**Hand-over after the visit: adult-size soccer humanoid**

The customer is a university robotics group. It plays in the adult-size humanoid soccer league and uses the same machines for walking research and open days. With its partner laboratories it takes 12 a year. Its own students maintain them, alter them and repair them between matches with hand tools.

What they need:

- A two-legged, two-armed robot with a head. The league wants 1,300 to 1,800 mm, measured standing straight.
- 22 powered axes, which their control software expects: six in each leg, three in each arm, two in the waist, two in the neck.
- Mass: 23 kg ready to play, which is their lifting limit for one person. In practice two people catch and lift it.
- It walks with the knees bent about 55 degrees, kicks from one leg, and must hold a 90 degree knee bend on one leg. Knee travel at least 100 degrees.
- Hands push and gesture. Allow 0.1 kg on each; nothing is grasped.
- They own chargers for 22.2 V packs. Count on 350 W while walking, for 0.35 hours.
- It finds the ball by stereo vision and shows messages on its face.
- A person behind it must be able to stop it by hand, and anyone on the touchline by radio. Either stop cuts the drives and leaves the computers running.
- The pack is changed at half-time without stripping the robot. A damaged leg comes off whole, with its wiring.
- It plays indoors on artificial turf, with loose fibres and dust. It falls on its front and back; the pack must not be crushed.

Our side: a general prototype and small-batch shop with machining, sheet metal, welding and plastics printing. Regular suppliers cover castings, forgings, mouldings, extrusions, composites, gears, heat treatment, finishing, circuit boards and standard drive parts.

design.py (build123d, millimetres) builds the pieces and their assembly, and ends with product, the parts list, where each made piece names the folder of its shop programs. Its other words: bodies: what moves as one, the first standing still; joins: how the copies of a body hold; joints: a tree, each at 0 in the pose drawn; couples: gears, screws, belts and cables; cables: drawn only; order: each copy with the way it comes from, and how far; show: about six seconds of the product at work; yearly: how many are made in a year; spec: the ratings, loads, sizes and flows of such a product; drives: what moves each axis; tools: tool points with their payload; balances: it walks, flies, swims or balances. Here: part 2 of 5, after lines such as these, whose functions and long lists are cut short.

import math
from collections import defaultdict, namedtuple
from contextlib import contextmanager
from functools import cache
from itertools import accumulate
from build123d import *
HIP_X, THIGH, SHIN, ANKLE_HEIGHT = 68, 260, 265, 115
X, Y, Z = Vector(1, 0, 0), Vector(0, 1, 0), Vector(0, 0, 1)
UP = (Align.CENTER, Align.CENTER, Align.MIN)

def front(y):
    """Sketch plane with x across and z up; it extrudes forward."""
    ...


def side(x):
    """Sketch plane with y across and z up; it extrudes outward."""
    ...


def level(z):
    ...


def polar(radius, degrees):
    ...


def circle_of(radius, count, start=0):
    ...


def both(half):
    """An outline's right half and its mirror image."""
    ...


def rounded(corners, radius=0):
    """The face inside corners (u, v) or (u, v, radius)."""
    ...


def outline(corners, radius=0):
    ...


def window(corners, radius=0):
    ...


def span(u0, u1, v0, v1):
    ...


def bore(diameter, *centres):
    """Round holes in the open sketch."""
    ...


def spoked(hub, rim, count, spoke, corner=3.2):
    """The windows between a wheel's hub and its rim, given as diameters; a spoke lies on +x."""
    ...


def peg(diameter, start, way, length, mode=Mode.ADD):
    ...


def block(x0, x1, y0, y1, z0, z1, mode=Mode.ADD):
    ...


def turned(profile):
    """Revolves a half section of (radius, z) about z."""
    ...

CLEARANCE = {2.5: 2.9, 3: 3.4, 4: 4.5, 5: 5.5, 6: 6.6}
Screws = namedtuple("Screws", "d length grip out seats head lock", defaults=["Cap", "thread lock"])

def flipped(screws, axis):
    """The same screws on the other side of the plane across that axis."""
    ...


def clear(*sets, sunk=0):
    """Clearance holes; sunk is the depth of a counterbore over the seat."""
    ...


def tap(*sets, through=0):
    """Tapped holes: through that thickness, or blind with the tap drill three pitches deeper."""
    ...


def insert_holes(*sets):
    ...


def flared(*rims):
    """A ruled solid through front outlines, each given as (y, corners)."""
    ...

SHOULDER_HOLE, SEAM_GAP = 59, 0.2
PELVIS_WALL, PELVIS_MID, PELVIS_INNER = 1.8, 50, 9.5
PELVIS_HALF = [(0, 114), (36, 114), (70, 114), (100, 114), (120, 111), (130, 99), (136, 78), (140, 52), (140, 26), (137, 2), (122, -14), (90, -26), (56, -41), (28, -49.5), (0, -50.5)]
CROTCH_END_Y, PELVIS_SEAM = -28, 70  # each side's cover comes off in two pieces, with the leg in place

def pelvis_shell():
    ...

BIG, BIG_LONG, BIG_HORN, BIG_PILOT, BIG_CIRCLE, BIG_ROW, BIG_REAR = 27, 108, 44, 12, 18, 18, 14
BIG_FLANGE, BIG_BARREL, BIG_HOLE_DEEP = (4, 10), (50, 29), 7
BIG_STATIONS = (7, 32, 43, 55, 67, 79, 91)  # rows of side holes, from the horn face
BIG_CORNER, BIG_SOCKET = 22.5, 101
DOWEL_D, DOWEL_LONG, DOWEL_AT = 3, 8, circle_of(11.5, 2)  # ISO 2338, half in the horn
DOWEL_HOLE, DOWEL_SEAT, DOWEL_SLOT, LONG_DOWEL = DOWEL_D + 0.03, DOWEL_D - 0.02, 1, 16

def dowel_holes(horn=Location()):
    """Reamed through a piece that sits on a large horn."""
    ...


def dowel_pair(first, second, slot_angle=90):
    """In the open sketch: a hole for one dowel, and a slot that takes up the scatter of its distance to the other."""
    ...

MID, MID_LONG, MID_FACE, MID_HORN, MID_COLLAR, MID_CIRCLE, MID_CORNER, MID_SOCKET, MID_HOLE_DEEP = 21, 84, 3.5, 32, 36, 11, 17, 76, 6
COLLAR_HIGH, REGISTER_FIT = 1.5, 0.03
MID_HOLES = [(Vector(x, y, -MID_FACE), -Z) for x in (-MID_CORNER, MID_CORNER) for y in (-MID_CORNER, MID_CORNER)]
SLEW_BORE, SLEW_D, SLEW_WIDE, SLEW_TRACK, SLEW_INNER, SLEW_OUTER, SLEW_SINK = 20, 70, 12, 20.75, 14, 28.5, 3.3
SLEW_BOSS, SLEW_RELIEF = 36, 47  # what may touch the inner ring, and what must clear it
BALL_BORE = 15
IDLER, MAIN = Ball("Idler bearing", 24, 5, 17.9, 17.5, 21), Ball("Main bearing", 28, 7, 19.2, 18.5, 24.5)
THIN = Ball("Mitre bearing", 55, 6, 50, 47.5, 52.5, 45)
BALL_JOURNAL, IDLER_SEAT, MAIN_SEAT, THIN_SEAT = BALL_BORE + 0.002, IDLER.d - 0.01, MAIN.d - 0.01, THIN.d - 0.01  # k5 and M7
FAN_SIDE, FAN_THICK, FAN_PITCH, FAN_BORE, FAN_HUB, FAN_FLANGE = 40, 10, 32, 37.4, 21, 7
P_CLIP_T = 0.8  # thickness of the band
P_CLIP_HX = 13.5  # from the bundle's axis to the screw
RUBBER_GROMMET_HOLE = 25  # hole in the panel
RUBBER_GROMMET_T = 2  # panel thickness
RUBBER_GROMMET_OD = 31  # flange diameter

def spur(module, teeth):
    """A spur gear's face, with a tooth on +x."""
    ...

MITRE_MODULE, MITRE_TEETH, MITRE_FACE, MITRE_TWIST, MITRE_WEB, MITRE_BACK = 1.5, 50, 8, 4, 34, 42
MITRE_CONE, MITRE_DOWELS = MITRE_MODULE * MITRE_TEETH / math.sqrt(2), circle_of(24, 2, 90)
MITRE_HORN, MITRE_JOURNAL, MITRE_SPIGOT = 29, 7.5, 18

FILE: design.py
def horn_screws(length, grip):
    """Eight screws into the large horn, in the servo's frame."""
    return Screws(3, length, grip, Z, [(*p, grip) for p in circle_of(BIG_CIRCLE, 8)])


MITRE_HORN_SCREWS = Screws(3, 16, 10.5, Z, [(*p, MITRE_HORN + 10.5) for p in circle_of(BIG_CIRCLE, 8)])

# Toothed belt round the ankle's pulleys; belt and grooves are ISO 13050 G8M
BELT_PITCH, BELT_TEETH, BELT_WIDE, BELT_BACK, BELT_LAND = 8, 52, 12, 1.55, 0.8
GROOVE_WIDE, GROOVE_DEEP, GROOVE_ROOT, GROOVE_EDGE, GROOVE_FLANK = 5.4, 3.6, 2.1, 0.8, 18
DRIVE_PULLEY_TEETH, ANKLE_PULLEY_TEETH = 24, 32
DRIVE_PULLEY_R, ANKLE_PULLEY_R = (n * BELT_PITCH / (2 * math.pi) for n in (DRIVE_PULLEY_TEETH, ANKLE_PULLEY_TEETH))
BELT_CENTRES = 95.5


def make_ankle_belt():
    lean = math.degrees(math.asin((ANKLE_PULLEY_R - DRIVE_PULLEY_R) / BELT_CENTRES))
    with BuildPart() as belt:
        with BuildSketch():
            for more, mode in ((BELT_BACK, Mode.ADD), (-BELT_LAND, Mode.SUBTRACT)):
                big, small = ANKLE_PULLEY_R + more, DRIVE_PULLEY_R + more
                with BuildLine():
                    low = CenterArc((0, 0), big, 180 - lean, 180 + 2 * lean)
                    high = CenterArc((0, BELT_CENTRES), small, lean, 180 - 2 * lean)
                    Line(low @ 1, high @ 0)
                    Line(high @ 1, low @ 0)
                make_face(mode=mode)
        extrude(amount=BELT_WIDE)
    return belt.part


def pulley(teeth):
    """A toothed pulley's face: each groove has a round root, two flanks and rounded edges."""
    tip = teeth * BELT_PITCH / (2 * math.pi) - BELT_LAND
    mouth = math.degrees(math.asin(GROOVE_WIDE / 2 / tip))
    apex = tip - GROOVE_DEEP + GROOVE_ROOT - GROOVE_ROOT / math.sin(math.radians(GROOVE_FLANK))  # where the flanks would meet
    groove = ((tip, -mouth, GROOVE_EDGE), (apex, 0, GROOVE_ROOT), (tip, mouth, GROOVE_EDGE))
    return rounded([(*polar(radius, 360 * k / teeth + angle), blend) for k in range(teeth) for radius, angle, blend in groove])


# ---------------------------------------------------------------- roll unit: one large servo lying fore and aft, at hip and ankle
ROLL_HORN_Y, ROLL_PLATE, IDLER_LONG, STUB_FLANGE = -61, 6, 9, 3
ROLL_REAR_Y = ROLL_HORN_Y + BIG_LONG
ROLL_BACK_Y = ROLL_REAR_Y + IDLER_LONG - IDLER.wide  # the rear plate's inner face
ROLL_SERVO = front(ROLL_HORN_Y).location
ROLL_HORN_SCREWS = Screws(3, 12, ROLL_PLATE, -Y, [(x, ROLL_HORN_Y - ROLL_PLATE, z) for x, z in circle_of(BIG_CIRCLE, 8)])
PILOT_BORE, SHAFT_FIT, STUB_D = BIG_PILOT + 0.03, 0.03, 50


def stub_screws(points, length=8, over=0):
    return Screws(3, length, STUB_FLANGE + over, Z, [(*p, STUB_FLANGE) for p in points], "Countersunk")


def stub(length, screws, ball, hole=8, short=0, flange=STUB_D):
    """A flange with a journal at its end, which stops that far short of the bearing's face."""
    shoulder, journal, end = length - ball.wide, BALL_JOURNAL / 2, length - short
    with BuildPart() as part:
        turned([(hole / 2, 0), (flange / 2, 0), (flange / 2, STUB_FLANGE), (ball.shoulder / 2, STUB_FLANGE), (ball.shoulder / 2, shoulder), (journal, shoulder),
                (journal, end - 0.5), (journal - 0.5, end), (hole / 2, end)])
        clear(screws)
    return part.part


IDLER_SCREWS = stub_screws([(x, y) for x in (-BIG_REAR, BIG_REAR) for y in (-BIG_REAR, BIG_REAR)])


def make_idler_stub():
    return stub(IDLER_LONG, IDLER_SCREWS, IDLER)


def bearing_seat(at, way):
    """A 6802 bearing's seat, with a shoulder for its outer ring and a lead-in."""
    peg(IDLER_SEAT, at, way, IDLER.wide, Mode.SUBTRACT)
    peg(IDLER.relief, at, way, 2 * IDLER.wide, Mode.SUBTRACT)
    with Locations(Plane(at, z_dir=way)):
        Cone(IDLER_SEAT / 2 + 0.4, IDLER_SEAT / 2, 0.4, align=UP, mode=Mode.SUBTRACT)


# ---------------------------------------------------------------- pelvis and hip pitch
CENTRE_HALF, CENTRE_WEB, CENTRE_TOP, CENTRE_LOW, CENTRE_FRONT = 9, 3, 116, -39, -86
HIP_MODULE, HIP_TEETH, HIP_GEAR_X, HIP_GEAR_WIDE, HIP_GEAR_BOSS, HIP_DRIVE_SLOPE = 1.5, 60, 16, 8, 1, 25
HIP_DRIVE = polar(HIP_MODULE * HIP_TEETH, HIP_DRIVE_SLOPE)  # y and z of the pitch servo's axis
HIP_HORN_X, MOTOR_PLATE, MOTOR_SINK = HIP_GEAR_X + HIP_GEAR_WIDE + HIP_GEAR_BOSS, BIG_FLANGE[0], 1
MOTOR_SPACER = HIP_HORN_X - CENTRE_HALF
HIP_GEAR_RIM, HIP_SPOKES, PINION_WEB = 79, 6, 5  # both gears are heat-treated steel and run in grease
HIP_SERVO = Plane((HIP_HORN_X, *HIP_DRIVE), (0, *polar(1, HIP_DRIVE_SLOPE)), -X).location
MOTOR_POSTS = [polar(54, a) for a in (62, 118, -62, -118)]
MOTOR_POST_AT = [(HIP_SERVO * Pos(*p)).position for p in MOTOR_POSTS]
MOTOR_FACE_SCREWS = Screws(3, 8, MOTOR_PLATE, Z, [(x, y, 0) for x in (-BIG_CORNER, BIG_CORNER) for y in (-BIG_CORNER, BIG_CORNER)], "Countersunk")
# The pinion's journal runs in the centre plate and sets the gears' distance; the motor plate follows it and is then clamped.
MOTOR_POST_SCREWS = Screws(4, 25, MOTOR_PLATE - MOTOR_SINK + MOTOR_SPACER, -Z, [(*p, MOTOR_SINK - MOTOR_PLATE) for p in MOTOR_POSTS])
HIP_PINION_SCREWS = horn_screws(10, PINION_WEB)
HIP_RING_SCREWS = Screws(3, 14, SLEW_WIDE - SLEW_SINK, Z, [(*p, SLEW_WIDE - SLEW_SINK) for p in circle_of(SLEW_OUTER, 6)])
HIP_RING_TURN = {1: 0, -1: 30}  # the two bearings' screws share the web, so their patterns are staggered
BEAM_SCREWS = Screws(5, 20, 11, Z, [(0, y, CENTRE_TOP + 11) for y in (-19, 0, 19)])
COVER_LIP_Y, COVER_BAR, HARNESS_HOLE, SEAM_TOP = -33, (38, 8, 3), (48, PELVIS_SEAM), PELVIS_HALF[0][1] - 0.5
COVER_BAR_SCREWS = Screws(3, 8, COVER_BAR[2], -Z, [(x, COVER_LIP_Y, CENTRE_LOW - COVER_BAR[2]) for x in (-5, 5)], "Countersunk")
COVER_LIP_SCREW = Screws(3, 8, 5, -Z, [(14.5, COVER_LIP_Y, CENTRE_LOW - COVER_BAR[2] - 5)])
COVER_SEATS = sorted([(HIP_SERVO * Pos(u, v, -BIG_LONG - 4)).position for u in (-BIG_REAR, BIG_REAR) for v in (-BIG_REAR, BIG_REAR)], key=lambda p: p.Y)
FRONT_COVER_SCREW, REAR_COVER_SCREWS = Screws(3, 10, 4, X, COVER_SEATS[:1]), Screws(3, 10, 4, X, COVER_SEATS[2:])


# The knee's and the ankle's leads end in one plug on the pitch servo, so that a leg comes off with them. From there they run down the hip's
# outer side, away from the gears, through a clamp on the roll servo beside the pitch axis.
LEG_PLUG_AT = HIP_SERVO * Plane((0, -BIG, -BIG_STATIONS[3]), X, -Y).location
LEAD_CLAMP_AT = side(BIG).location * Pos(ROLL_HORN_Y + BIG_STATIONS[4], BIG_ROW)


def make_pelvis_centre_plate():
    nose, nose_r = (CENTRE_FRONT + 72, CENTRE_LOW + 62), 72
    grooves = [(nose[0] + u, nose[1] + v) for u, v in (polar(nose_r + 2.7, a) for a in range(170, 224, 5))]
    pockets = [[(-79, 95), (-79, 4), (-63, -24), (-48, -30), (-40, -22), (-40, 14), (-28, 31), (-12, 41), (-12, 101), (-29, 101), (-42, 111)],
               [(-7, 42), (26, 32), (33, 54), (29, 72), (35, 101), (-7, 101)],
               [(41, 64), (34, 26), (64, 36), (69, 50), (47, 65)], [(48, 74), (73, 55), (80, 55), (81, 84), (72, 99), (43, 108)],
               [(85, 55), (98, 43), (97, 31), (124, 13), (130, 18), (128, 55), (102, 85), (86, 84)],
               [(36, 21), (39, -10), (28, -33), (41, -32), (69, -25), (77, -7), (79, 21), (66, 31)], [(83, 21), (82, -7), (89, -19), (116, -5), (118, 9), (94, 27)]]
    with BuildPart() as plate:
        with BuildSketch(side(0)):
            outline([(CENTRE_FRONT, 98, 4), (-46, CENTRE_TOP, 10), (34, CENTRE_TOP, 6), (98, 96, 14), (132, 56, 30), (134, -2, 12), (84, -26, 20), (30, CENTRE_LOW, 40),
                     (COVER_LIP_Y - 11, CENTRE_LOW, 3), (CENTRE_FRONT + 24, -30.5), (CENTRE_FRONT, -9, nose_r)])
            bore(7, *grooves)
        extrude(amount=CENTRE_HALF, both=True)
        for way in (1, -1):
            with BuildSketch(side(way * CENTRE_HALF)):
                Circle(SLEW_D / 2 + 0.015)
            extrude(amount=way * (CENTRE_WEB - CENTRE_HALF), mode=Mode.SUBTRACT)
            bearing_seat((way * CENTRE_HALF, *HIP_DRIVE), X * -way)
        with BuildSketch(side(0)):
            Circle(SLEW_RELIEF / 2)
            for pocket in pockets:
                outline(pocket, 5.3)
        extrude(amount=CENTRE_HALF, both=True, mode=Mode.SUBTRACT)
        with BuildSketch(side(0)):
            with PolarLocations(SLEW_OUTER, 12):
                Circle(1.5)
            with Locations(*[(p.Y, p.Z) for p in MOTOR_POST_AT]):
                Circle(2)
        extrude(amount=CENTRE_HALF, both=True, mode=Mode.SUBTRACT)
        tap(BEAM_SCREWS, COVER_BAR_SCREWS)
        tap(Screws(4, 0, 0, -Y, [(x, CENTRE_FRONT, z) for x in (-4.5, 4.5) for z in (84, 44)]), through=7)  # spare threads
    return plate.part


def make_cover_bar():
    """The tips of both front covers are screwed up against it; only their screws show."""
    with BuildPart() as bar:
        with BuildSketch(level(CENTRE_LOW)):
            with Locations((0, COVER_LIP_Y)):
                RectangleRounded(*COVER_BAR[:2], 2)
        extrude(amount=-COVER_BAR[2])
        clear(COVER_BAR_SCREWS)
        tap(COVER_LIP_SCREW, flipped(COVER_LIP_SCREW, X), through=COVER_BAR[2])
    return bar.part


def make_hip_motor_plate():
    with BuildPart() as plate:
        with BuildSketch():
            arm = [(16, 29, 7), (19, 55, 5), (33, 55, 7), (BIG + 1, 29, 20)]
            outline(both(arm + [(x, -y, r) for x, y, r in arm[::-1]]))
            bore(BIG_HORN + 2)
        extrude(amount=-MOTOR_PLATE)
        clear(MOTOR_FACE_SCREWS)
        clear(MOTOR_POST_SCREWS, sunk=MOTOR_SINK)
    return plate.part


def hip_gear_blank(hub, spoke):
    with BuildPart() as gear:
        extrude(level(HIP_GEAR_BOSS) * spur(HIP_MODULE, HIP_TEETH), amount=HIP_GEAR_WIDE, dir=Z)
        extrude(level(HIP_GEAR_BOSS) * spoked(hub, HIP_GEAR_RIM, HIP_SPOKES, spoke), amount=HIP_GEAR_WIDE, dir=Z, mode=Mode.SUBTRACT)
    return gear.part


def make_hip_pinion(recess=True):
    shoulder, journal, end = IDLER.shoulder / 2, BALL_JOURNAL / 2, MOTOR_SPACER + IDLER.wide
    with BuildPart() as gear:
        add(hip_gear_blank(BIG_HORN, 6))
        if recess:
            peg(HIP_GEAR_RIM, (0, 0, PINION_WEB), Z, HIP_GEAR_WIDE, Mode.SUBTRACT)
        turned([(0, 0), (BIG_HORN / 2, 0), (BIG_HORN / 2, HIP_GEAR_BOSS), (shoulder, HIP_GEAR_BOSS), (shoulder, MOTOR_SPACER), (journal, MOTOR_SPACER),
                (journal, end - 0.5), (journal - 0.5, end), (0, end)])
        Cylinder(PILOT_BORE / 2, 60, mode=Mode.SUBTRACT)
        clear(HIP_PINION_SCREWS)
        dowel_holes()
    return gear.part


CRADLE_WEB, CRADLE_TOP, CRADLE_SINK, CRADLE_HOLLOW = 8, 6, 3.5, (19, 14)
CRADLE_BOSS_X = HIP_GEAR_X + HIP_GEAR_WIDE - HIP_X
CRADLE_HUB_SCREWS = Screws(3, 30, HIP_X - BIG - CRADLE_SINK - CENTRE_WEB - SLEW_WIDE, X, [(-BIG - CRADLE_SINK, *p) for p in circle_of(SLEW_INNER, 6)])
HIP_DOWELS = circle_of(SLEW_INNER, 2, 90)  # they carry the torque from gear to cradle
CRADLE_TOP_SCREWS = Screws(3, 12, CRADLE_TOP, Z, [(x, ROLL_HORN_Y + BIG_STATIONS[k], BIG + CRADLE_TOP) for x in (-BIG_ROW, BIG_ROW) for k in (2, 3, 4, 5)])


def make_hip_gear():
    """z = 0 lies on the bearing's inner ring."""
    with BuildPart() as gear:
        add(hip_gear_blank(SLEW_BOSS + 1, 4))
        turned([(0, -2), (SLEW_BORE / 2 - 0.5, -2), (SLEW_BORE / 2 - SHAFT_FIT / 2, -1.5), (SLEW_BORE / 2 - SHAFT_FIT / 2, 0), (SLEW_BOSS / 2, 0),
                (SLEW_BOSS / 2, HIP_GEAR_BOSS), (0, HIP_GEAR_BOSS)])
        Cylinder(PILOT_BORE / 2, 60, mode=Mode.SUBTRACT)
        with PolarLocations(SLEW_INNER, 6):
            Cylinder(CLEARANCE[3] / 2, 60, mode=Mode.SUBTRACT)
        with Locations(*HIP_DOWELS):
            Cylinder(DOWEL_SEAT / 2, 60, mode=Mode.SUBTRACT)
    return gear.part


def make_hip_cradle():
    half, web = 26, -BIG - CRADLE_WEB
    with BuildPart() as cradle:
        with BuildSketch(side(-BIG)):
            outline(both([(half, BIG + CRADLE_TOP), (half, 0, 10), (14, -21, 14)]))
        extrude(amount=-CRADLE_WEB)
        block(web, BIG_ROW + 5, -half, half, BIG, BIG + CRADLE_TOP)
        with BuildSketch(level(BIG)):
            outline(span(-11, 11, -17, 17), 5.3)
        extrude(amount=CRADLE_TOP, mode=Mode.SUBTRACT)
        peg(SLEW_BOSS + 2, (web, 0, 0), -X, web - CRADLE_BOSS_X)
        peg(BIG_PILOT - SHAFT_FIT, (CRADLE_BOSS_X, 0, 0), -X, 3)
        peg(CRADLE_HOLLOW[0], (-BIG, 0, 0), -X, CRADLE_HOLLOW[1], Mode.SUBTRACT)
        for y, z in HIP_DOWELS:
            peg(DOWEL_HOLE, (CRADLE_BOSS_X, y, z), X, -BIG - CRADLE_BOSS_X, Mode.SUBTRACT)
        clear(CRADLE_HUB_SCREWS, sunk=CRADLE_SINK)
        clear(CRADLE_TOP_SCREWS)
    return cradle.part


def pelvis_cover(y0, y1, screws):
    """The left shell between two depths, with bosses on the pitch servo's back and half of the grommet's hole."""
    with BuildPart() as cover:
        add(pelvis_shell())
        peg(RUBBER_GROMMET_OD + 6, (*HARNESS_HOLE, SEAM_TOP), -Z, RUBBER_GROMMET_T)  # a flat seat
        for z in (SEAM_TOP, SEAM_TOP - RUBBER_GROMMET_T - 3):
            peg(RUBBER_GROMMET_OD + 0.6, (*HARNESS_HOLE, z), Z, 3, Mode.SUBTRACT)
        block(0, 160, y0, y1, -70, 130, Mode.INTERSECT)
        for seat in screws.seats:
            peg(11, seat - X * screws.grip, X, 6.2)
        clear(screws, sunk=10)
        peg(RUBBER_GROMMET_HOLE, (*HARNESS_HOLE, CENTRE_TOP), -Z, 10, Mode.SUBTRACT)
    return cover.part


def make_left_front_pelvis_cover():
    with BuildPart() as cover:
        add(pelvis_cover(-110, PELVIS_SEAM - SEAM_GAP, FRONT_COVER_SCREW))
        peg(11, COVER_LIP_SCREW.seats[0], Z, COVER_LIP_SCREW.grip)
        clear(COVER_LIP_SCREW, sunk=3)
    return cover.part


def make_left_rear_pelvis_cover():
    under = SEAM_TOP - PELVIS_WALL - 0.3
    with BuildPart() as cover:
        add(pelvis_cover(PELVIS_SEAM + SEAM_GAP, 160, REAR_COVER_SCREWS))
        for x in (13, 74):  # tongues under the front cover
            block(x, x + 14, PELVIS_SEAM - 8, PELVIS_SEAM + 8, under - 2, under)
            block(x, x + 14, PELVIS_SEAM + 1, PELVIS_SEAM + 8, under - 2, SEAM_TOP - 1.2)
    return cover.part


def make_right_front_pelvis_cover():
    with BuildPart() as cover:
        add(mirror(make_left_front_pelvis_cover(), Plane.YZ, mode=Mode.PRIVATE))
    return cover.part


def make_right_rear_pelvis_cover():
    with BuildPart() as cover:
        add(mirror(make_left_rear_pelvis_cover(), Plane.YZ, mode=Mode.PRIVATE))
    return cover.part


# ---------------------------------------------------------------- hip roll link and hip yaw
FORK_HALF, FORK_LOW, FORK_DISH, ROLL_BASE, ROLL_BASE_HALF = 23, -53, 28, 6, 26
ROLL_BASE_Z = FORK_LOW - ROLL_BASE
FORK_FRONT_SCREWS = Screws(3, 12, ROLL_BASE, -Z, [(x, ROLL_HORN_Y - ROLL_PLATE / 2, ROLL_BASE_Z) for x in (-18, 0, 18)])
FORK_REAR_SCREWS = Screws(3, 12, ROLL_BASE, -Z, [(x, ROLL_BACK_Y + ROLL_PLATE / 2, ROLL_BASE_Z) for x in (-18, 0, 18)])
COLUMN_SCREWS = Screws(4, 14, ROLL_BASE, Z, [(*p, FORK_LOW) for p in circle_of(13.5, 4, 45)])
COLUMN_D, COLUMN_FLANGE, COLUMN_PILOT, YAW_BEARING_Z, COLUMN_TOP, LINER_D, LINER_LONG = 34, 6, 20, -80, ROLL_BASE_Z + 3, 17, 54
FLUTE_D, FLUTE_LONG, FLUTES = 6.6, 13, [polar(COLUMN_D / 2 + 1, quarter + aside) for quarter in (0, 90, 180, 270) for aside in (-20, 20)]
YAW_MODULE, YAW_RING_TEETH, YAW_PINION_TEETH, YAW_GEAR_WIDE, YAW_REGISTER = 1.25, 74, 32, 6, 1.5
YAW_GEAR_Z = YAW_BEARING_Z - SLEW_WIDE
YAW_CENTRES = YAW_MODULE * (YAW_RING_TEETH + YAW_PINION_TEETH) / 2
YAW_RING_SCREWS = Screws(3, 25, COLUMN_FLANGE + SLEW_WIDE, Z, [(*p, YAW_BEARING_Z + COLUMN_FLANGE) for p in circle_of(SLEW_OUTER, 6)])
GUARD_SCREWS = Screws(3, 8, 3, -Z, [(22, y, ROLL_BASE_Z - 3) for y in (-11, 11)])


def make_hip_front_plate():
    with BuildPart() as plate:
        with BuildSketch(front(ROLL_HORN_Y)):
            outline(both([(FORK_HALF, FORK_HALF, FORK_HALF), (FORK_HALF, FORK_LOW)]))
            bore(PILOT_BORE)
        extrude(amount=ROLL_PLATE)
        with BuildSketch(front(ROLL_HORN_Y - ROLL_PLATE)):
            for way in (1, -1):
                outline([(way * 2, -26), (way * 20, -18), (way * 20, -42.5), (way * 2, -42.5)], 3.5)
        extrude(amount=-3.5, mode=Mode.SUBTRACT)
        peg(FORK_DISH, (0, ROLL_HORN_Y - ROLL_PLATE, 0), Y, 1.5, Mode.SUBTRACT)
        clear(ROLL_HORN_SCREWS)
        dowel_holes(ROLL_SERVO)
        tap(FORK_FRONT_SCREWS)
        tap(Screws(2.5, 0, 0, -Y, [(x, ROLL_HORN_Y - ROLL_PLATE, -15) for x in (-19, 19)]), through=ROLL_PLATE)  # spare threads
    return plate.part


def make_hip_rear_plate():
    with BuildPart() as plate:
        with BuildSketch(front(ROLL_BACK_Y)):
            outline(both([(16, 16, 15), (FORK_HALF, -38, 20), (FORK_HALF, FORK_LOW)]))
            window(both([(11, -19), (15, -40)]), 4)
        extrude(amount=-ROLL_PLATE)
        bearing_seat((0, ROLL_BACK_Y, 0), Y)
        tap(FORK_REAR_SCREWS)
    return plate.part

def make_hip_roll_base():
    """The roll torque twists its front half, which is left solid; the rear half only leans on the idler."""
    with BuildPart() as base:
        with BuildSketch(level(FORK_LOW)):
            outline(span(-ROLL_BASE_HALF, ROLL_BASE_HALF, ROLL_HORN_Y - ROLL_PLATE - 1, ROLL_BACK_Y + ROLL_PLATE + 1), 2)
            window(span(-16, 16, 22, 46), 8)
            bore(COLUMN_PILOT + REGISTER_FIT)
        extrude(amount=-ROLL_BASE)
        clear(FORK_FRONT_SCREWS, FORK_REAR_SCREWS, COLUMN_SCREWS)
        tap(GUARD_SCREWS, through=ROLL_BASE)
    return base.part


def make_yaw_column():
    top, pilot, rim = YAW_BEARING_Z + COLUMN_FLANGE, COLUMN_PILOT / 2, SLEW_D / 2
    with BuildPart() as column:
        turned([(LINER_D / 2, COLUMN_TOP), (pilot - 0.5, COLUMN_TOP), (pilot, COLUMN_TOP - 0.5), (pilot, ROLL_BASE_Z), (COLUMN_D / 2, ROLL_BASE_Z), (COLUMN_D / 2, top, 2),
                (rim + 1.5, top), (rim + 1.5, YAW_BEARING_Z - 2), (rim + 0.3, YAW_BEARING_Z - 2), (rim + 0.015, YAW_BEARING_Z - 1.7), (rim + 0.015, YAW_BEARING_Z),
                (SLEW_RELIEF / 2, YAW_BEARING_Z), (SLEW_RELIEF / 2, YAW_BEARING_Z + 1), (10, YAW_BEARING_Z + 1), (10, top + 4), (LINER_D / 2, top + 4)])
        for x, y in FLUTES:
            peg(FLUTE_D, (x, y, ROLL_BASE_Z), -Z, FLUTE_LONG, Mode.SUBTRACT)
        tap(COLUMN_SCREWS)
        clear(YAW_RING_SCREWS)
    return column.part


def make_cable_liner():
    """It keeps the knee's and the ankle's cables off the turning metal, and snaps in under the column's neck"""
    tube, barb = LINER_D / 2 - 0.15, YAW_BEARING_Z + COLUMN_FLANGE + 3.7 - COLUMN_TOP
    with BuildPart() as liner:
        turned([(tube - 1, 1.2, 0.8), (tube + 1.3, 1.2), (tube + 1.3, 0), (tube, 0), (tube, barb), (tube + 0.65, barb), (tube, barb - 3), (tube, -LINER_LONG), (tube - 1, -LINER_LONG)])
        block(-LINER_D, LINER_D, -2, 2, -2, 2 * barb - 4, Mode.SUBTRACT)
    return liner.part


def make_yaw_ring():
    top, thick = YAW_GEAR_Z + YAW_REGISTER, YAW_GEAR_WIDE + YAW_REGISTER
    with BuildPart() as ring:
        extrude(level(top) * spur(YAW_MODULE, YAW_RING_TEETH), amount=thick, dir=-Z)
        peg(SLEW_D + REGISTER_FIT, (0, 0, top), -Z, YAW_REGISTER, Mode.SUBTRACT)  # centres it on the bearing
        with BuildSketch(level(top)):
            Circle(SLEW_RELIEF / 2)
            with PolarLocations(37, 18, start_angle=10):
                Circle(4.5)
        extrude(amount=-thick, mode=Mode.SUBTRACT)
        tap(YAW_RING_SCREWS, through=YAW_GEAR_WIDE)
    return ring.part


def make_yaw_guard():
    top, low = ROLL_BASE_Z, YAW_GEAR_Z + YAW_REGISTER + 1
    with BuildPart() as guard:
        section = rounded([(COLUMN_D / 2 + 0.5, top), (33, top), (50.5, low + 2), (50.5, low), (48, low), (31.6, top - 3), (COLUMN_D / 2 + 0.5, top - 3)])
        revolve(Rot(0, 0, -55) * Plane.XZ.location * section, Axis.Z, 110)
        clear(GUARD_SCREWS)
    return guard.part


# ---------------------------------------------------------------- thigh; z counts from the hip
THIGH_PLATE, THIGH_TOP, THIGH_CAP, THIGH_BACK = 3, -103, 6, 86
THIGH_HALF, THIGH_CAP_Z = BIG + THIGH_PLATE, THIGH_TOP - THIGH_CAP
KNEE_HORN_Z, THIGH_END = -THIGH - MITRE_HORN, -THIGH - 29.8
KNEE_FLANGE_Z = KNEE_HORN_Z + BIG_FLANGE[0]
MITRE_HOUSING_D, MITRE_HOUSING_FLATS, MITRE_LIP = 58, 57.4, 1
MITRE_HOUSING_SCREWS = Screws(3, 8, 2, Z, [(x, y, 2 - BIG_FLANGE[0]) for x in (-BIG_CORNER, BIG_CORNER) for y in (-BIG_CORNER, BIG_CORNER)])
KNEE_ROWS = [KNEE_HORN_Z + z for z in BIG_STATIONS]
KNEE_SERVO = Plane((0, 0, KNEE_HORN_Z), X, -Z).location
YAW_HORN_Z = THIGH_CAP_Z + MID_FACE
YAW_SERVO = Pos(0, YAW_CENTRES, YAW_HORN_Z)
YAW_SERVO_SCREWS = Screws(3, 12, THIGH_CAP, Z, [(at.X, YAW_CENTRES + at.Y, THIGH_TOP) for at, _ in MID_HOLES])
YAW_PINION_SCREWS = Screws(2.5, 8, 3, Z, [(*p, 3) for p in circle_of(MID_CIRCLE, 8)])
YAW_HUB_SCREWS = Screws(3, 25, YAW_GEAR_Z - THIGH_CAP_Z, -Z, [(*p, THIGH_CAP_Z) for p in circle_of(SLEW_INNER, 6)])
THIGH_CAP_SCREWS = Screws(3, 10, THIGH_PLATE, X, [(THIGH_HALF, y, THIGH_TOP - THIGH_CAP / 2) for y in (-10, 22, 54)])
THIGH_SIDE_SCREWS = Screws(3, 8, THIGH_PLATE, X, [(THIGH_HALF, y, KNEE_ROWS[4]) for y in (-BIG_ROW, BIG_ROW)])
THIGH_FRONT_SCREWS = Screws(3, 8, THIGH_PLATE, -Y, [(x, -THIGH_HALF, KNEE_ROWS[k]) for x in (-BIG_ROW, BIG_ROW) for k in (0, 1, 2, 4, 6)])
LID, LID_HALF, LID_LOW = 2, 22, -170
LID_TOP_SCREWS = Screws(3, 12, LID + THIGH_PLATE, -Y, [(x, -THIGH_HALF - LID, THIGH_TOP - THIGH_CAP / 2) for x in (-BIG_ROW, BIG_ROW)])
LID_SCREWS = Screws(3, 6, LID, -Y, [(x, -THIGH_HALF - LID, z) for x in (-BIG_ROW, BIG_ROW) for z in (-131, -156)])
THIGH_REAR_SCREWS = Screws(3, 8, LID, Y, [(x, BIG + LID, KNEE_ROWS[k]) for x in (-BIG_ROW, BIG_ROW) for k in (4, 6)])
THIGH_FAN_Z, TIE_AT, TIE_D = -188, (18, -118), 10
TIE_SCREW = Screws(5, 12, THIGH_PLATE, X, [(THIGH_HALF, *TIE_AT)])
FAN_SCREWS = Screws(3, 10, FAN_FLANGE, Z, [(k * FAN_PITCH / 2, FAN_PITCH / 2, FAN_FLANGE) for k in (-1, 1)])
TRUNNION_HOLES = [(y, KNEE_ROWS[k] + THIGH) for y in (-BIG_ROW, BIG_ROW) for k in (1, 2)]
KNEE_STUB_SCREWS = stub_screws(TRUNNION_HOLES, 12, THIGH_PLATE)
KNEE_WASHER = (18, 6.4, 1.6)  # ISO 7093 M6
KNEE_END_SCREW = Screws(6, 10, KNEE_WASHER[2], X, [(MITRE_BACK + KNEE_WASHER[2], 0, -THIGH)])  # holds the mitres in mesh against their thrust


def make_thigh_cap():
    with BuildPart() as cap:
        with BuildSketch(level(THIGH_TOP)):
            outline(both([(BIG, THIGH_BACK + 3, 12), (BIG, -BIG)]))
            bore(MID_COLLAR + REGISTER_FIT, (0, YAW_CENTRES))
            window(span(-15, 15, 21, 44), 5.3)
        extrude(amount=-THIGH_CAP)
        peg(SLEW_BOSS, (0, 0, THIGH_TOP), Z, YAW_GEAR_Z - THIGH_TOP)
        peg(SLEW_BORE - SHAFT_FIT, (0, 0, YAW_GEAR_Z), Z, 2)
        peg(LINER_D + 0.5, (0, 0, THIGH_CAP_Z), Z, 30, Mode.SUBTRACT)
        clear(YAW_HUB_SCREWS, YAW_SERVO_SCREWS)
        tap(THIGH_CAP_SCREWS, flipped(THIGH_CAP_SCREWS, X), LID_TOP_SCREWS)
    return cap.part


def make_yaw_pinion():
    """In the medium servo's frame; steel, greased."""
    top = YAW_GEAR_Z - YAW_HORN_Z
    with BuildPart() as gear:
        extrude(level(top) * spur(YAW_MODULE, YAW_PINION_TEETH), amount=YAW_GEAR_WIDE, dir=-Z)
        peg(MID_HORN - 1, (0, 0, 0), Z, top)
        peg(MID_HORN - 4, (0, 0, YAW_PINION_SCREWS.grip), Z, top, Mode.SUBTRACT)
        peg(PILOT_BORE, (0, 0, 0), Z, top, Mode.SUBTRACT)
        clear(YAW_PINION_SCREWS)
    return gear.part


def make_thigh_side_plate():
    with BuildPart() as plate:
        with BuildSketch(side(BIG)):
            outline([(-BIG, THIGH_TOP), (THIGH_BACK - 10, THIGH_TOP), (THIGH_BACK - 10, -150, 20), (BIG, -232, 30), (BIG, THIGH_END + 10, 4), (-BIG, THIGH_END + 10, 2)])
            bore(FAN_BORE - 1, (0, THIGH_FAN_Z))
            window(span(-12, 12, -273, -150), 4)  # the fan's air leaves by it, up and down the knee servo's side
            window(span(-19, 12, -162, -115), 6)
            window([(24, -115), (68, -115), (68, -148), (34, -204), (26, -198)], 4)
            bore(3, *[(y, THIGH_FAN_Z + z) for y in (-FAN_PITCH / 2, FAN_PITCH / 2) for z in (-FAN_PITCH / 2, FAN_PITCH / 2)])
            bore(CLEARANCE[3], *[(y, z - THIGH) for y, z in TRUNNION_HOLES])
        extrude(amount=THIGH_PLATE)
        clear(THIGH_CAP_SCREWS, THIGH_SIDE_SCREWS, TIE_SCREW)
    return plate.part


def make_thigh_tie():
    """It holds the side plates apart above the knee servo; only its screws show."""
    with BuildPart() as tie:
        Cylinder(TIE_D / 2, 2 * BIG)
        tap(*[TIE_SCREW._replace(out=Z * way, seats=[Z * way * THIGH_HALF]) for way in (1, -1)])
    return tie.part


def make_thigh_front_plate():
    with BuildPart() as plate:
        with BuildSketch(front(-BIG)):
            outline(span(-THIGH_HALF + 1, THIGH_HALF - 1, THIGH_END, THIGH_TOP), 1)
            window(span(-12.5, 12.5, KNEE_FLANGE_Z + 4.5, -122), 1)
            window(span(-12.5, 12.5, THIGH_END - 2, KNEE_FLANGE_Z + 0.3), 1)  # the mitre's housing fills this notch
            bore(CLEARANCE[3], *[(x, z) for x in (-BIG_ROW, BIG_ROW) for z in (KNEE_ROWS[3], KNEE_ROWS[5], -180)])
        extrude(amount=THIGH_PLATE)
        clear(THIGH_FRONT_SCREWS, LID_TOP_SCREWS)
        tap(LID_SCREWS, through=THIGH_PLATE)
    return plate.part


def make_thigh_rear_plate():
    with BuildPart() as plate:
        with BuildSketch(front(BIG)):
            outline(span(-LID_HALF - 1, LID_HALF + 1, KNEE_ROWS[4] - 5, -158), 3)
            window(span(-13, 13, KNEE_ROWS[4] + 1, KNEE_ROWS[6] + 8), 4)
        extrude(amount=-LID)
        clear(THIGH_REAR_SCREWS)
    return plate.part


def make_thigh_lid():
    with BuildPart() as lid:
        with BuildSketch(front(-THIGH_HALF)):
            outline(span(-LID_HALF, LID_HALF, LID_LOW, THIGH_TOP + 1), 3)
        extrude(amount=LID)
        clear(LID_TOP_SCREWS, LID_SCREWS)
    return lid.part


def make_knee_trunnion():
    return stub(MITRE_BACK - THIGH_HALF, KNEE_STUB_SCREWS, MAIN, KNEE_END_SCREW.d, 0.2, 2 * BIG)


def make_mitre_housing():
    """In the large servo's frame. The journal centres it, and it is then screwed to the servo's flange; its lip takes the mitre's thrust."""
    seat = -BIG_FLANGE[0]
    with BuildPart() as housing:
        with BuildSketch(level(seat)) as ring:
            Circle(MITRE_HOUSING_D / 2)
            Rectangle(MITRE_HOUSING_FLATS, MITRE_HOUSING_FLATS, rotation=45, mode=Mode.INTERSECT)  # room for the screws' heads
        extrude(amount=THIN.wide + MITRE_LIP - seat)
        with BuildSketch(level(seat)):
            RectangleRounded(2 * BIG - 1, 2 * BIG - 1, 4)
        extrude(amount=MITRE_HOUSING_SCREWS.grip)
        peg(THIN_SEAT, (0, 0, seat), Z, THIN.wide - seat, Mode.SUBTRACT)
        peg(THIN.relief, (0, 0, seat), Z, 20, Mode.SUBTRACT)
        with Locations((0, 0, seat)):
            Cone(THIN_SEAT / 2 + 0.3, THIN_SEAT / 2, 0.3, align=UP, mode=Mode.SUBTRACT)
        clear(MITRE_HOUSING_SCREWS)
    return housing.part


def make_mitre_journal():
    """In the large servo's frame. Its bearing goes on with retaining compound, which sets with no end load on the servo."""
    journal, spigot, top = (THIN.bore - SHAFT_FIT) / 2, (MITRE_SPIGOT - SHAFT_FIT) / 2, MITRE_JOURNAL + 2
    with BuildPart() as piece:
        turned([(PILOT_BORE / 2, 0), (journal, 0), (journal, MITRE_JOURNAL - 0.5), (journal - 0.5, MITRE_JOURNAL), (spigot, MITRE_JOURNAL), (spigot, top - 0.4),
                (spigot - 0.4, top), (PILOT_BORE / 2, top)])
        clear(horn_screws(16, MITRE_JOURNAL))
        dowel_holes()
    return piece.part


# ---------------------------------------------------------------- shin; z counts from the knee
SHIN_IN, SHIN_PLATE, SHIN_FRONT, BRACE, KNEE_R, KNEE_GUARD = MITRE_BACK, 5, -44, 8, 46, 8
SHIN_OUT, ANKLE_DRIVE_Z = SHIN_IN + SHIN_PLATE, BELT_CENTRES - SHIN
ANKLE_HORN_X = BIG_LONG - SHIN_IN
ANKLE_SERVO = side(ANKLE_HORN_X).location * Pos(0, ANKLE_DRIVE_Z)
BELT_X, PULLEY_PLAY, PULLEY_FLANGE, OUTRIGGER_GAP = 63, 0.4, 1, 30
OUTRIGGER_X = SHIN_OUT + OUTRIGGER_GAP
HUB_D, HUB_SPIGOT, HUB_FLANGE, HUB_CIRCLE = 48, 32, 3, 20
HUB_SHIM = 0.3  # chosen at assembly, so that the bearings of an axis are not forced together or apart
HUB_SCREWS = Screws(3, 8, HUB_FLANGE + HUB_SHIM, Z, [(*p, HUB_FLANGE) for p in circle_of(HUB_CIRCLE, 6)])
MITRE_SCREWS = Screws(3, 12, SHIN_PLATE, X, [(SHIN_OUT, *p) for p in circle_of(BIG_CIRCLE, 8)])
KNEE_GUARD_SCREWS = Screws(3, 12, SHIN_PLATE, X, [(SHIN_OUT, *polar(KNEE_R - 3.3, a)) for a in (-5, 50, 105)])
BRACE_EDGE_SCREWS = Screws(3, 12, SHIN_PLATE, X, [(SHIN_OUT, -BIG - BRACE / 2, z) for z in (-92, -132, ANKLE_DRIVE_Z)])
BRACE_SERVO_SCREWS = Screws(3, 14, BRACE, -Y, [(ANKLE_HORN_X - BIG_STATIONS[k], -BIG - BRACE, ANKLE_DRIVE_Z + z) for k in (1, 6) for z in (-BIG_ROW, BIG_ROW)])
ANKLE_SERVO_SCREWS = Screws(3, 10, SHIN_PLATE, -X, [(-SHIN_OUT, y, ANKLE_DRIVE_Z + z) for y in (-BIG_REAR, BIG_REAR) for z in (-BIG_REAR, BIG_REAR)])
BAR_Z, BAR_DEEP = (-82, -75), 14
BAR_SCREWS = Screws(3, 10, SHIN_PLATE, X, [(SHIN_OUT, SHIN_FRONT + y, sum(BAR_Z) / 2) for y in (3.5, 10.5)])
SHIN_COVER_HALF, SHIN_COVER_Z, SHIN_COVER_DEEP = 49, (-180, BAR_Z[0] - 1), 16
SHIN_COVER_SCREWS = Screws(3, 14, BRACE, Y, [(x, -BIG, z) for x in (-22, 22) for z in (-98, -126)])
BLOCK_Z, BLOCK_THICK = (-188, -124), 8
BLOCK_AT, POST_AT = [(SHIN_FRONT + BLOCK_THICK / 2, z) for z in (-132, -156, -180)], [(43, -178), (46, -204)]
OUTRIGGER_IN_SCREWS = Screws(4, 12, SHIN_PLATE, -X, [(SHIN_IN, *p) for p in BLOCK_AT[::2] + POST_AT])
OUTRIGGER_OUT_SCREWS = Screws(4, 12, SHIN_PLATE, X, [(OUTRIGGER_X + SHIN_PLATE, *p) for p in BLOCK_AT[::2] + POST_AT])
# Dowels line up the bearings of the shin's three plates
BRACE_DOWELS, BLOCK_DOWELS = [(-BIG - BRACE / 2, z) for z in (-112, -180)], [(SHIN_FRONT + BLOCK_THICK / 2, z) for z in (-143, -169)]
DRIVE_PULLEY_SCREWS = horn_screws(10, 5)
# The belt goes on slack. With servo and hub loose in their slots, jack screws draw both up until the pulley stands square and the spans
# pull 1,000 N together. The belt runs twice as near to the hub's bearing as to the servo's, so they take 670 and 330 N. Then both are clamped
BELT_SET, JACK_GAP, JACK_HIGH, JACK_HALF, PULLEY_HUB_SPIGOT = 1.5, 2, 13, 23, 28
JACK_Z, OUTRIGGER_TOP, PULLEY_HUB_REACH, PULLEY_HUB_BORE = ANKLE_DRIVE_Z + BIG + JACK_GAP, -146, SHIN_PLATE + 0.5, 10
HUB_JACK_SCREW = Screws(2.5, 16, OUTRIGGER_TOP - ANKLE_DRIVE_Z - PULLEY_HUB_SPIGOT / 2, Z, [(OUTRIGGER_X + SHIN_PLATE / 2, 0, OUTRIGGER_TOP)])
JACK_SCREWS = Screws(3, 20, JACK_HIGH + JACK_GAP, Z, [(ANKLE_HORN_X - BIG_STATIONS[0], y, JACK_Z + JACK_HIGH) for y in (-BIG_ROW, BIG_ROW)])
PULLEY_HUB_SCREWS = Screws(3, 8, HUB_FLANGE, Z, [(*p, HUB_FLANGE) for p in circle_of(HUB_CIRCLE, 4, 45)])
JACK_PLATE_SCREWS = Screws(4, 12, SHIN_PLATE, -X, [(SHIN_IN, y, JACK_Z + 7.5) for y in (-8, 8)])
CLIP_AT, CLIP_LEGS = Plane((-SHIN_OUT, 6, -96), -Y, -X).location, 2 * P_CLIP_T + 0.2  # on the sleeved cable
CLIP_SCREW = Screws(5, 6, CLIP_LEGS, -X, [(CLIP_AT * Pos(P_CLIP_HX, 0, CLIP_LEGS)).position])


def setting_slots(screws, along=Z):
    for seat in screws.seats:
        with BuildSketch(Plane(seat, along, screws.out), mode=Mode.PRIVATE) as slot:
            SlotCenterToCenter(2 * BELT_SET, CLEARANCE[screws.d])
        extrude(slot.sketch, amount=screws.grip, dir=-screws.out, mode=Mode.SUBTRACT)


def dowel_seats(points, x, way, deep=DOWEL_LONG / 2):
    """In an edge at x that faces that way."""
    for y, z in points:
        peg(DOWEL_SEAT, (x, y, z), X * -way, deep + 1, Mode.SUBTRACT)


def hub_seat(z):
    """In the open sketch: the hole for a bearing hub and its six threads."""
    bore(HUB_SPIGOT + 0.03, (0, z))
    bore(3, *[(u, z + v) for u, v in circle_of(HUB_CIRCLE, 6)])


def make_shin_outer_plate():
    with BuildPart() as plate:
        with BuildSketch(side(SHIN_IN)):
            Circle(KNEE_R)
            outline([(-24, -20), (24, -20), (22, -100, 60), (51, -170, 10), (53, -212, 7), (SHIN_FRONT, -204, 6), (SHIN_FRONT, -68, 5), (-24, -58, 10)])
            bore(MAIN.relief)
            for dowels_at in (MITRE_DOWELS, BRACE_DOWELS, BLOCK_DOWELS):
                dowel_pair(*dowels_at)
            window(span(-BIG - 0.4, BIG + 0.4, ANKLE_DRIVE_Z - BIG - BELT_SET - 0.3, ANKLE_DRIVE_Z + BIG + BELT_SET + 0.3), 1)
            window([(-14, -52), (13, -52), (13, -100), (21, -124), (-21, -124), (-21, -80)], 5)
            bore(14, *circle_of(31, 8, 22.5))
        extrude(amount=SHIN_PLATE)
        clear(MITRE_SCREWS, KNEE_GUARD_SCREWS, BRACE_EDGE_SCREWS, BAR_SCREWS, OUTRIGGER_IN_SCREWS, JACK_PLATE_SCREWS)
    return plate.part


def make_shin_inner_plate():
    with BuildPart() as plate:
        with BuildSketch(side(-SHIN_IN)):
            outline([(-25, 25, 24), (25, 25, 24), (25, -SHIN - 25, 24), (-25, -SHIN - 25, 24), (-25, -205, 20), (SHIN_FRONT, -184, 8), (SHIN_FRONT, -68, 5), (-25, -58, 10)])
            hub_seat(0)
            hub_seat(-SHIN)
            window(span(-16, 15, -88, -32), 6)
            window(span(-21, 15, -144, -104), 6)
            window(span(-15, 15, -234, -196), 6)
            bore(22, (0, ANKLE_DRIVE_Z))
            dowel_pair(*BRACE_DOWELS)
        extrude(amount=-SHIN_PLATE)
        clear(flipped(BRACE_EDGE_SCREWS, X), flipped(BAR_SCREWS, X))
        setting_slots(ANKLE_SERVO_SCREWS)
        tap(CLIP_SCREW, through=SHIN_PLATE)
    return plate.part


def flanged_hub(ball, across, reach):
    """z = 0 is its flange's seat; the bearing lies beyond that reach."""
    end, spigot, seat = -reach - ball.wide, across / 2, (ball.d - 0.01) / 2
    with BuildPart() as hub:
        turned([(ball.relief / 2, HUB_FLANGE), (HUB_D / 2 - 0.5, HUB_FLANGE), (HUB_D / 2, HUB_FLANGE - 0.5), (HUB_D / 2, 0), (spigot, 0), (spigot, end + 0.5), (spigot - 0.5, end),
                (seat + 0.4, end), (seat, end + 0.4), (seat, -reach), (ball.relief / 2, -reach)])
    return hub.part


def make_bearing_hub():
    with BuildPart() as hub:
        add(flanged_hub(MAIN, HUB_SPIGOT, SHIN_PLATE + HUB_SHIM))
        clear(HUB_SCREWS._replace(grip=HUB_FLANGE))
    return hub.part


def make_hub_shim():
    with BuildPart() as shim:
        with BuildSketch():
            Circle(HUB_D / 2)
            bore(HUB_SPIGOT + 0.4)
            bore(CLEARANCE[3], *circle_of(HUB_CIRCLE, 6))
        extrude(amount=HUB_SHIM)
    return shim.part


def make_pulley_hub():
    with BuildPart() as hub:
        add(flanged_hub(IDLER, PULLEY_HUB_SPIGOT, PULLEY_HUB_REACH))
        turned(span(PULLEY_HUB_BORE / 2, PULLEY_HUB_SPIGOT / 2 - 1, -SHIN_PLATE, 0))  # a wall for the jack screw's thread
        peg(HUB_JACK_SCREW.d, (0, 0, -SHIN_PLATE / 2), Y, PULLEY_HUB_SPIGOT / 2, Mode.SUBTRACT)
        setting_slots(PULLEY_HUB_SCREWS, Y)
    return hub.part


def make_knee_guard():
    with BuildPart() as guard:
        with BuildSketch(side(SHIN_IN)):
            Circle(KNEE_R)
            bore(2 * KNEE_R - 13)
            Polygon((0, 0), *[polar(2 * KNEE_R, a) for a in (-15, 30, 75, 115)], align=None, mode=Mode.INTERSECT)
        extrude(amount=-KNEE_GUARD)
        tap(KNEE_GUARD_SCREWS, through=KNEE_GUARD)
    return guard.part


def make_shin_brace():
    with BuildPart() as brace:
        with BuildSketch(front(-BIG)):
            outline(span(-SHIN_IN, SHIN_IN, ANKLE_DRIVE_Z - BIG_ROW - 6, -86))
            window(span(-15, 15, -136, -92), 5.3)
            for way in (1, -1):
                window(span(way * 19, way * 35, -120, -104), 5.3)
            window([(-19, -142), (28, -142), (28, -186), (-19, -186), (-19, -180, 2), (-30, -180, 3.3), (-30, -159, 3.3), (-19, -159, 2)], 3.3)
        extrude(amount=BRACE)
        clear(SHIN_COVER_SCREWS)
        setting_slots(BRACE_SERVO_SCREWS)
        for way in (1, -1):
            dowel_seats(BRACE_DOWELS, way * SHIN_IN, way)
        tap(BRACE_EDGE_SCREWS, flipped(BRACE_EDGE_SCREWS, X))
    return brace.part


def make_shin_cross_bar():
    with BuildPart() as bar:
        block(-SHIN_IN, SHIN_IN, SHIN_FRONT, SHIN_FRONT + BAR_DEEP, *BAR_Z)
        with BuildSketch(level(BAR_Z[1])):
            with Locations(*[(x, SHIN_FRONT + BAR_DEEP / 2) for x in (-20, 20)]):
                RectangleRounded(26, 9, 2.2)
        extrude(amount=-3, mode=Mode.SUBTRACT)
        tap(BAR_SCREWS, flipped(BAR_SCREWS, X))
    return bar.part


def make_shin_cover():
    def rim(y, sides, top, low, corner):
        x, (z0, z1) = SHIN_COVER_HALF - sides, SHIN_COVER_Z
        return y, both([(x - 4, z1 - top), (x, z1 - top - 4), (x, z0 + low + corner), (x - corner, z0 + low)])
    brow, face = SHIN_FRONT - 6, SHIN_FRONT - SHIN_COVER_DEEP
    with BuildPart() as cover:
        add(flared(rim(SHIN_FRONT, 0, 0, 0, 9), rim(brow, 0, 0, 2, 9), rim(face, 18, 6, 14, 3)))
        add(flared(rim(SHIN_FRONT + 1, 2, 2, 2, 8), rim(brow + 1, 2.5, 2, 4, 8), rim(face + 2, 19, 7.5, 15, 3)), mode=Mode.SUBTRACT)
        for x, y, z in SHIN_COVER_SCREWS.seats:
            peg(9, (x, y - BRACE, z), -Y, y - BRACE - face - 1)
        insert_holes(SHIN_COVER_SCREWS)
    return cover.part


def make_outrigger_block():
    with BuildPart() as piece:
        with BuildSketch(front(SHIN_FRONT)):
            outline(span(SHIN_OUT, OUTRIGGER_X, *BLOCK_Z))
            for z in (-145, -167):
                window(span(SHIN_OUT + BLOCK_THICK, OUTRIGGER_X - BLOCK_THICK, z - 8, z + 8), 3.3)
        extrude(amount=-BLOCK_THICK)
        dowel_seats(BLOCK_DOWELS, SHIN_OUT, -1)
        dowel_seats(BLOCK_DOWELS, OUTRIGGER_X, 1)
        tap(*[s._replace(seats=s.seats[:2]) for s in (OUTRIGGER_IN_SCREWS, OUTRIGGER_OUT_SCREWS)])
    return piece.part


def make_outrigger_plate():
    with BuildPart() as plate:
        with BuildSketch(side(OUTRIGGER_X)):
            outline([(SHIN_FRONT - 1, -122, 3), (-34, -122, 3), (-27, OUTRIGGER_TOP, 8), (18, OUTRIGGER_TOP, 14), (50, -173, 6), (53, -208, 8), (22, -SHIN - 25, 24), (-22, -SHIN - 25, 24),
                     (SHIN_FRONT - 1, -190, 20)])
            hub_seat(-SHIN)
            bore(PULLEY_HUB_SPIGOT + 2 * BELT_SET + 0.5, (0, ANKLE_DRIVE_Z))
            bore(3, *[(y, ANKLE_DRIVE_Z + z) for y, z, _ in PULLEY_HUB_SCREWS.seats])
            dowel_pair(*BLOCK_DOWELS)
            window([(-33, -194), (22, -194), (31, -176), (37, -184), (38, -208), (24, -237), (-20, -237)], 4)
        extrude(amount=SHIN_PLATE)
        clear(OUTRIGGER_OUT_SCREWS, HUB_JACK_SCREW)
    return plate.part


def make_belt_jack():
    with BuildPart() as jack:
        with BuildSketch(side(SHIN_OUT)):
            outline(span(-JACK_HALF, JACK_HALF, JACK_Z, JACK_Z + JACK_HIGH), 1)
        extrude(amount=BELT_X - 1 - SHIN_OUT)
        clear(JACK_SCREWS)
        tap(JACK_PLATE_SCREWS, through=BELT_X - 1 - SHIN_OUT)
    return jack.part


def make_drive_pulley():
    """In the large servo's frame."""
    start, end = BELT_X - PULLEY_PLAY - ANKLE_HORN_X, BELT_X + BELT_WIDE + PULLEY_PLAY - ANKLE_HORN_X
    tip = OUTRIGGER_X + SHIN_PLATE - PULLEY_HUB_REACH - ANKLE_HORN_X
    with BuildPart() as wheel:
        extrude(level(start) * pulley(DRIVE_PULLEY_TEETH), amount=end - start, dir=Z)
        peg(2 * DRIVE_PULLEY_R + 5, (0, 0, end), Z, PULLEY_FLANGE)
        peg(BIG_HORN + 1, (0, 0, 0), -Z, 10, Mode.SUBTRACT)
        peg(BIG_HORN + 1, (0, 0, DRIVE_PULLEY_SCREWS.grip), Z, 10, Mode.SUBTRACT)
        peg(IDLER.shoulder, (0, 0, 0), Z, tip - IDLER.wide)
        peg(BALL_BORE - SHAFT_FIT, (0, 0, 0), Z, tip)  # its outer bearing goes on with retaining compound
        Cylinder(PILOT_BORE / 2, 30, mode=Mode.SUBTRACT)
        clear(DRIVE_PULLEY_SCREWS)
        dowel_holes()
    return wheel.part


# ---------------------------------------------------------------- ankle; the pulley and the shaft have z outward from the leg's middle
SHAFT_D, SHAFT_SEAT, PULLEY_HUB_X, PULLEY_HUB_D = 22, 17, 44, 29
KEY_WIDE, KEY_LONG, KEY_SUNK, KEY_X = 5, 22, 3, 57  # DIN 6885 A
KEYWAY_TO, SET_SCREW_X, SET_SCREW_LONG = SHAFT_SEAT / 2 + 2.3, 52, 6
ANKLE_HOLES = [(ROLL_HORN_Y + BIG_STATIONS[k], z) for k in (3, 4) for z in (-BIG_ROW, BIG_ROW)]
ANKLE_STUB_SCREWS = stub_screws(ANKLE_HOLES)
SHAFT_FLANGE, SHAFT_FLANGE_D = 6, 60
ANKLE_LID_SCREWS = Screws(3, 8, LID, Z, [(x, ROLL_HORN_Y + BIG_STATIONS[k], BIG + LID) for x in (-BIG_ROW, BIG_ROW) for k in (0, 1)])
SHAFT_SCREWS = Screws(3, 12, SHAFT_FLANGE, Z, [(ROLL_HORN_Y + BIG_STATIONS[k], z, BIG + SHAFT_FLANGE) for k in (2, 3, 4, 5) for z in (-BIG_ROW, BIG_ROW)], "Countersunk")


def make_ankle_trunnion():
    return stub(SHIN_IN - BIG, ANKLE_STUB_SCREWS, MAIN)


def make_ankle_lid():
    """It covers the roll servo's barrel, behind the front bracket."""
    with BuildPart() as lid:
        with BuildSketch(level(BIG)):
            outline(span(-LID_HALF, LID_HALF, ROLL_HORN_Y + BIG_STATIONS[0] - 4, ROLL_HORN_Y + BIG_STATIONS[1] + 4), 3)
        extrude(amount=LID)
        clear(ANKLE_LID_SCREWS)
    return lid.part


def make_ankle_shaft():
    seat, journal, end = (SHAFT_SEAT - SHAFT_FIT) / 2, BALL_JOURNAL / 2, OUTRIGGER_X
    with BuildPart() as shaft:
        turned([(0, BIG), (SHAFT_FLANGE_D / 2, BIG), (SHAFT_FLANGE_D / 2, BIG + SHAFT_FLANGE), (SHAFT_D / 2, BIG + SHAFT_FLANGE, 2), (SHAFT_D / 2, PULLEY_HUB_X), (seat, PULLEY_HUB_X),
                (seat, end - MAIN.wide - 0.3), (seat - 0.3, end - MAIN.wide), (journal, end - MAIN.wide), (journal, end - 0.5), (journal - 0.5, end), (0, end)])
        with BuildSketch(Plane((SHAFT_SEAT / 2 - KEY_SUNK, 0, KEY_X), Z, X)):
            SlotOverall(KEY_LONG, KEY_WIDE)
        extrude(amount=2 * KEY_SUNK, mode=Mode.SUBTRACT)
        clear(SHAFT_SCREWS)
    return shaft.part


def make_shaft_key():
    with BuildPart() as key:
        with BuildSketch():
            SlotOverall(KEY_LONG, KEY_WIDE)
        extrude(amount=KEY_WIDE)
    return key.part


def make_set_screw():
    with BuildPart() as screw:
        turned([(0, 0), (2, 0), (2, 0.7 - SET_SCREW_LONG), (1.3, -SET_SCREW_LONG), (0, -SET_SCREW_LONG)])
        with BuildSketch():
            RegularPolygon(1, 6, major_radius=False)
        extrude(amount=-2, mode=Mode.SUBTRACT)
    return screw.part


def make_ankle_pulley(keyway=True):
    start, end = BELT_X - PULLEY_PLAY, BELT_X + BELT_WIDE + PULLEY_PLAY
    with BuildPart() as wheel:
        extrude(level(start) * pulley(ANKLE_PULLEY_TEETH), amount=end - start, dir=Z)
        peg(2 * ANKLE_PULLEY_R + 4, (0, 0, start), -Z, PULLEY_FLANGE)
        peg(PULLEY_HUB_D, (0, 0, PULLEY_HUB_X), Z, start - PULLEY_HUB_X)
        peg(2 * ANKLE_PULLEY_R - 14, (0, 0, OUTRIGGER_X - MAIN.wide - 1), Z, 10, Mode.SUBTRACT)
        with BuildSketch(level(PULLEY_HUB_X)):
            Circle(SHAFT_SEAT / 2)
            if keyway:
                outline(span(0, KEYWAY_TO, -KEY_WIDE / 2 - 0.01, KEY_WIDE / 2 + 0.01))
            add(spoked(PULLEY_HUB_D + 3, 2 * ANKLE_PULLEY_R - 15, 6, 5, 5.3))
        extrude(amount=30, mode=Mode.SUBTRACT)
        peg(4, (0, 0, SET_SCREW_X), -X, PULLEY_HUB_D / 2, Mode.SUBTRACT)
    return wheel.part

# ---------------------------------------------------------------- foot; z counts from the ankle
FOOT_CELL, FOOT_COLUMNS, FOOT_ROWS, FOOT_RIB, FOOT_CORNER, FOOT_THICK = (37.5, 41), 4, 6, 2.5, 12, 15
SOLE_PLATE, SOLE_THICK = 1.5, 3  # the plate closes the grid and backs the foam; both go on with elastic adhesive
FOOT_CENTRE = (FOOT_CELL[0] / 2, -25)
FOOT_HALF = (FOOT_CELL[0] * FOOT_COLUMNS / 2 + 2, FOOT_CELL[1] * FOOT_ROWS / 2 + 2)
FOOT_TOP = SOLE_THICK + SOLE_PLATE + FOOT_THICK - ANKLE_HEIGHT
PEDESTAL_HIGH, PEDESTAL_HALF, BRACKET_HALF = 12, 43, 34
PEDESTAL_SCREWS = Screws(4, 20, 7, Z, [(x, FOOT_CENTRE[1] + y, FOOT_TOP + 7) for x in (-FOOT_CENTRE[0], FOOT_CENTRE[0]) for y in (0, FOOT_CELL[1])])
TOE_SCREWS = Screws(4, 10, 2, -Y, [(x, ROLL_HORN_Y - 2, FOOT_TOP + PEDESTAL_HIGH / 2) for x in (-26, 0, 26)])
HEEL_SCREWS = Screws(4, 14, ROLL_PLATE, Y, [(x, ROLL_BACK_Y + ROLL_PLATE, FOOT_TOP + PEDESTAL_HIGH / 2) for x in (-26, 0, 26)])


def foot_outline(less=0):
    x, y = FOOT_HALF[0] - less, FOOT_HALF[1] - less
    cut = FOOT_CORNER - 0.6 * less
    return both([(x - cut, y), (x, y - cut), (x, cut - y), (x - cut, -y)])


def make_foot_grid():
    """About its own middle, with z = 0 on the sole."""
    wide, long = FOOT_CELL[0] - FOOT_RIB, FOOT_CELL[1] - FOOT_RIB
    with BuildPart() as grid:
        with BuildSketch():
            outline(foot_outline(), 2)
        extrude(amount=FOOT_THICK)
        with BuildSketch() as pockets:
            with GridLocations(*FOOT_CELL, FOOT_COLUMNS, FOOT_ROWS):
                Rectangle(wide, long)
            add(rounded(foot_outline(3.4)), mode=Mode.INTERSECT)
            fillet(pockets.vertices(), 5.5)
        extrude(amount=FOOT_THICK, mode=Mode.SUBTRACT)
        with Locations(*[(x - FOOT_CENTRE[0], y - FOOT_CENTRE[1], 0) for x, y, z in PEDESTAL_SCREWS.seats]):
            Cylinder(2, FOOT_THICK, align=UP, mode=Mode.SUBTRACT)
    return grid.part


def make_sole(thick=SOLE_THICK):
    with BuildPart() as sole:
        with BuildSketch():
            outline(foot_outline(0.5), 2)
        extrude(amount=thick)
    return sole.part


def make_foot_pedestal():
    with BuildPart() as pedestal:
        with BuildSketch(level(FOOT_TOP)):
            outline(both([(BRACKET_HALF, ROLL_BACK_Y, 1), (PEDESTAL_HALF, 24, 10), (PEDESTAL_HALF, -30, 10), (BRACKET_HALF, ROLL_HORN_Y, 1)]))
            for way in (1, -1):
                window([(way * 3, -48), (way * 33, -48), (way * 38, -31), (way * 3, -31)], 5.5)
                window([(way * 3, -19), (way * 39, -19), (way * 39, 10), (way * 3, 10)], 5.5)
                window([(way * 3, 22), (way * 39, 22), (way * 34, 38), (way * 3, 38)], 5.5)
                for y0, y1 in ((ROLL_HORN_Y + 5, -40), (30, ROLL_BACK_Y - 5)):  # bays between the brackets' screws
                    window(span(way * 5, way * 21, y0, y1), 5.5)
        extrude(amount=PEDESTAL_HIGH)
        with BuildSketch(level(FOOT_TOP + PEDESTAL_SCREWS.grip)):
            for way in (1, -1):
                outline([(way * 3, -48), (way * 33, -48), (way * 39, -28), (way * 39, 22), (way * 34, 38), (way * 3, 38)], 5.5)
        extrude(amount=PEDESTAL_HIGH, mode=Mode.SUBTRACT)
        clear(PEDESTAL_SCREWS)
        tap(TOE_SCREWS, HEEL_SCREWS)
    return pedestal.part


def bracket_outline(top):
    outline(both([(top, top, top - 1), (27, -30, 40), (27, -56, 20), (BRACKET_HALF, -72, 10), (BRACKET_HALF, FOOT_TOP)]))
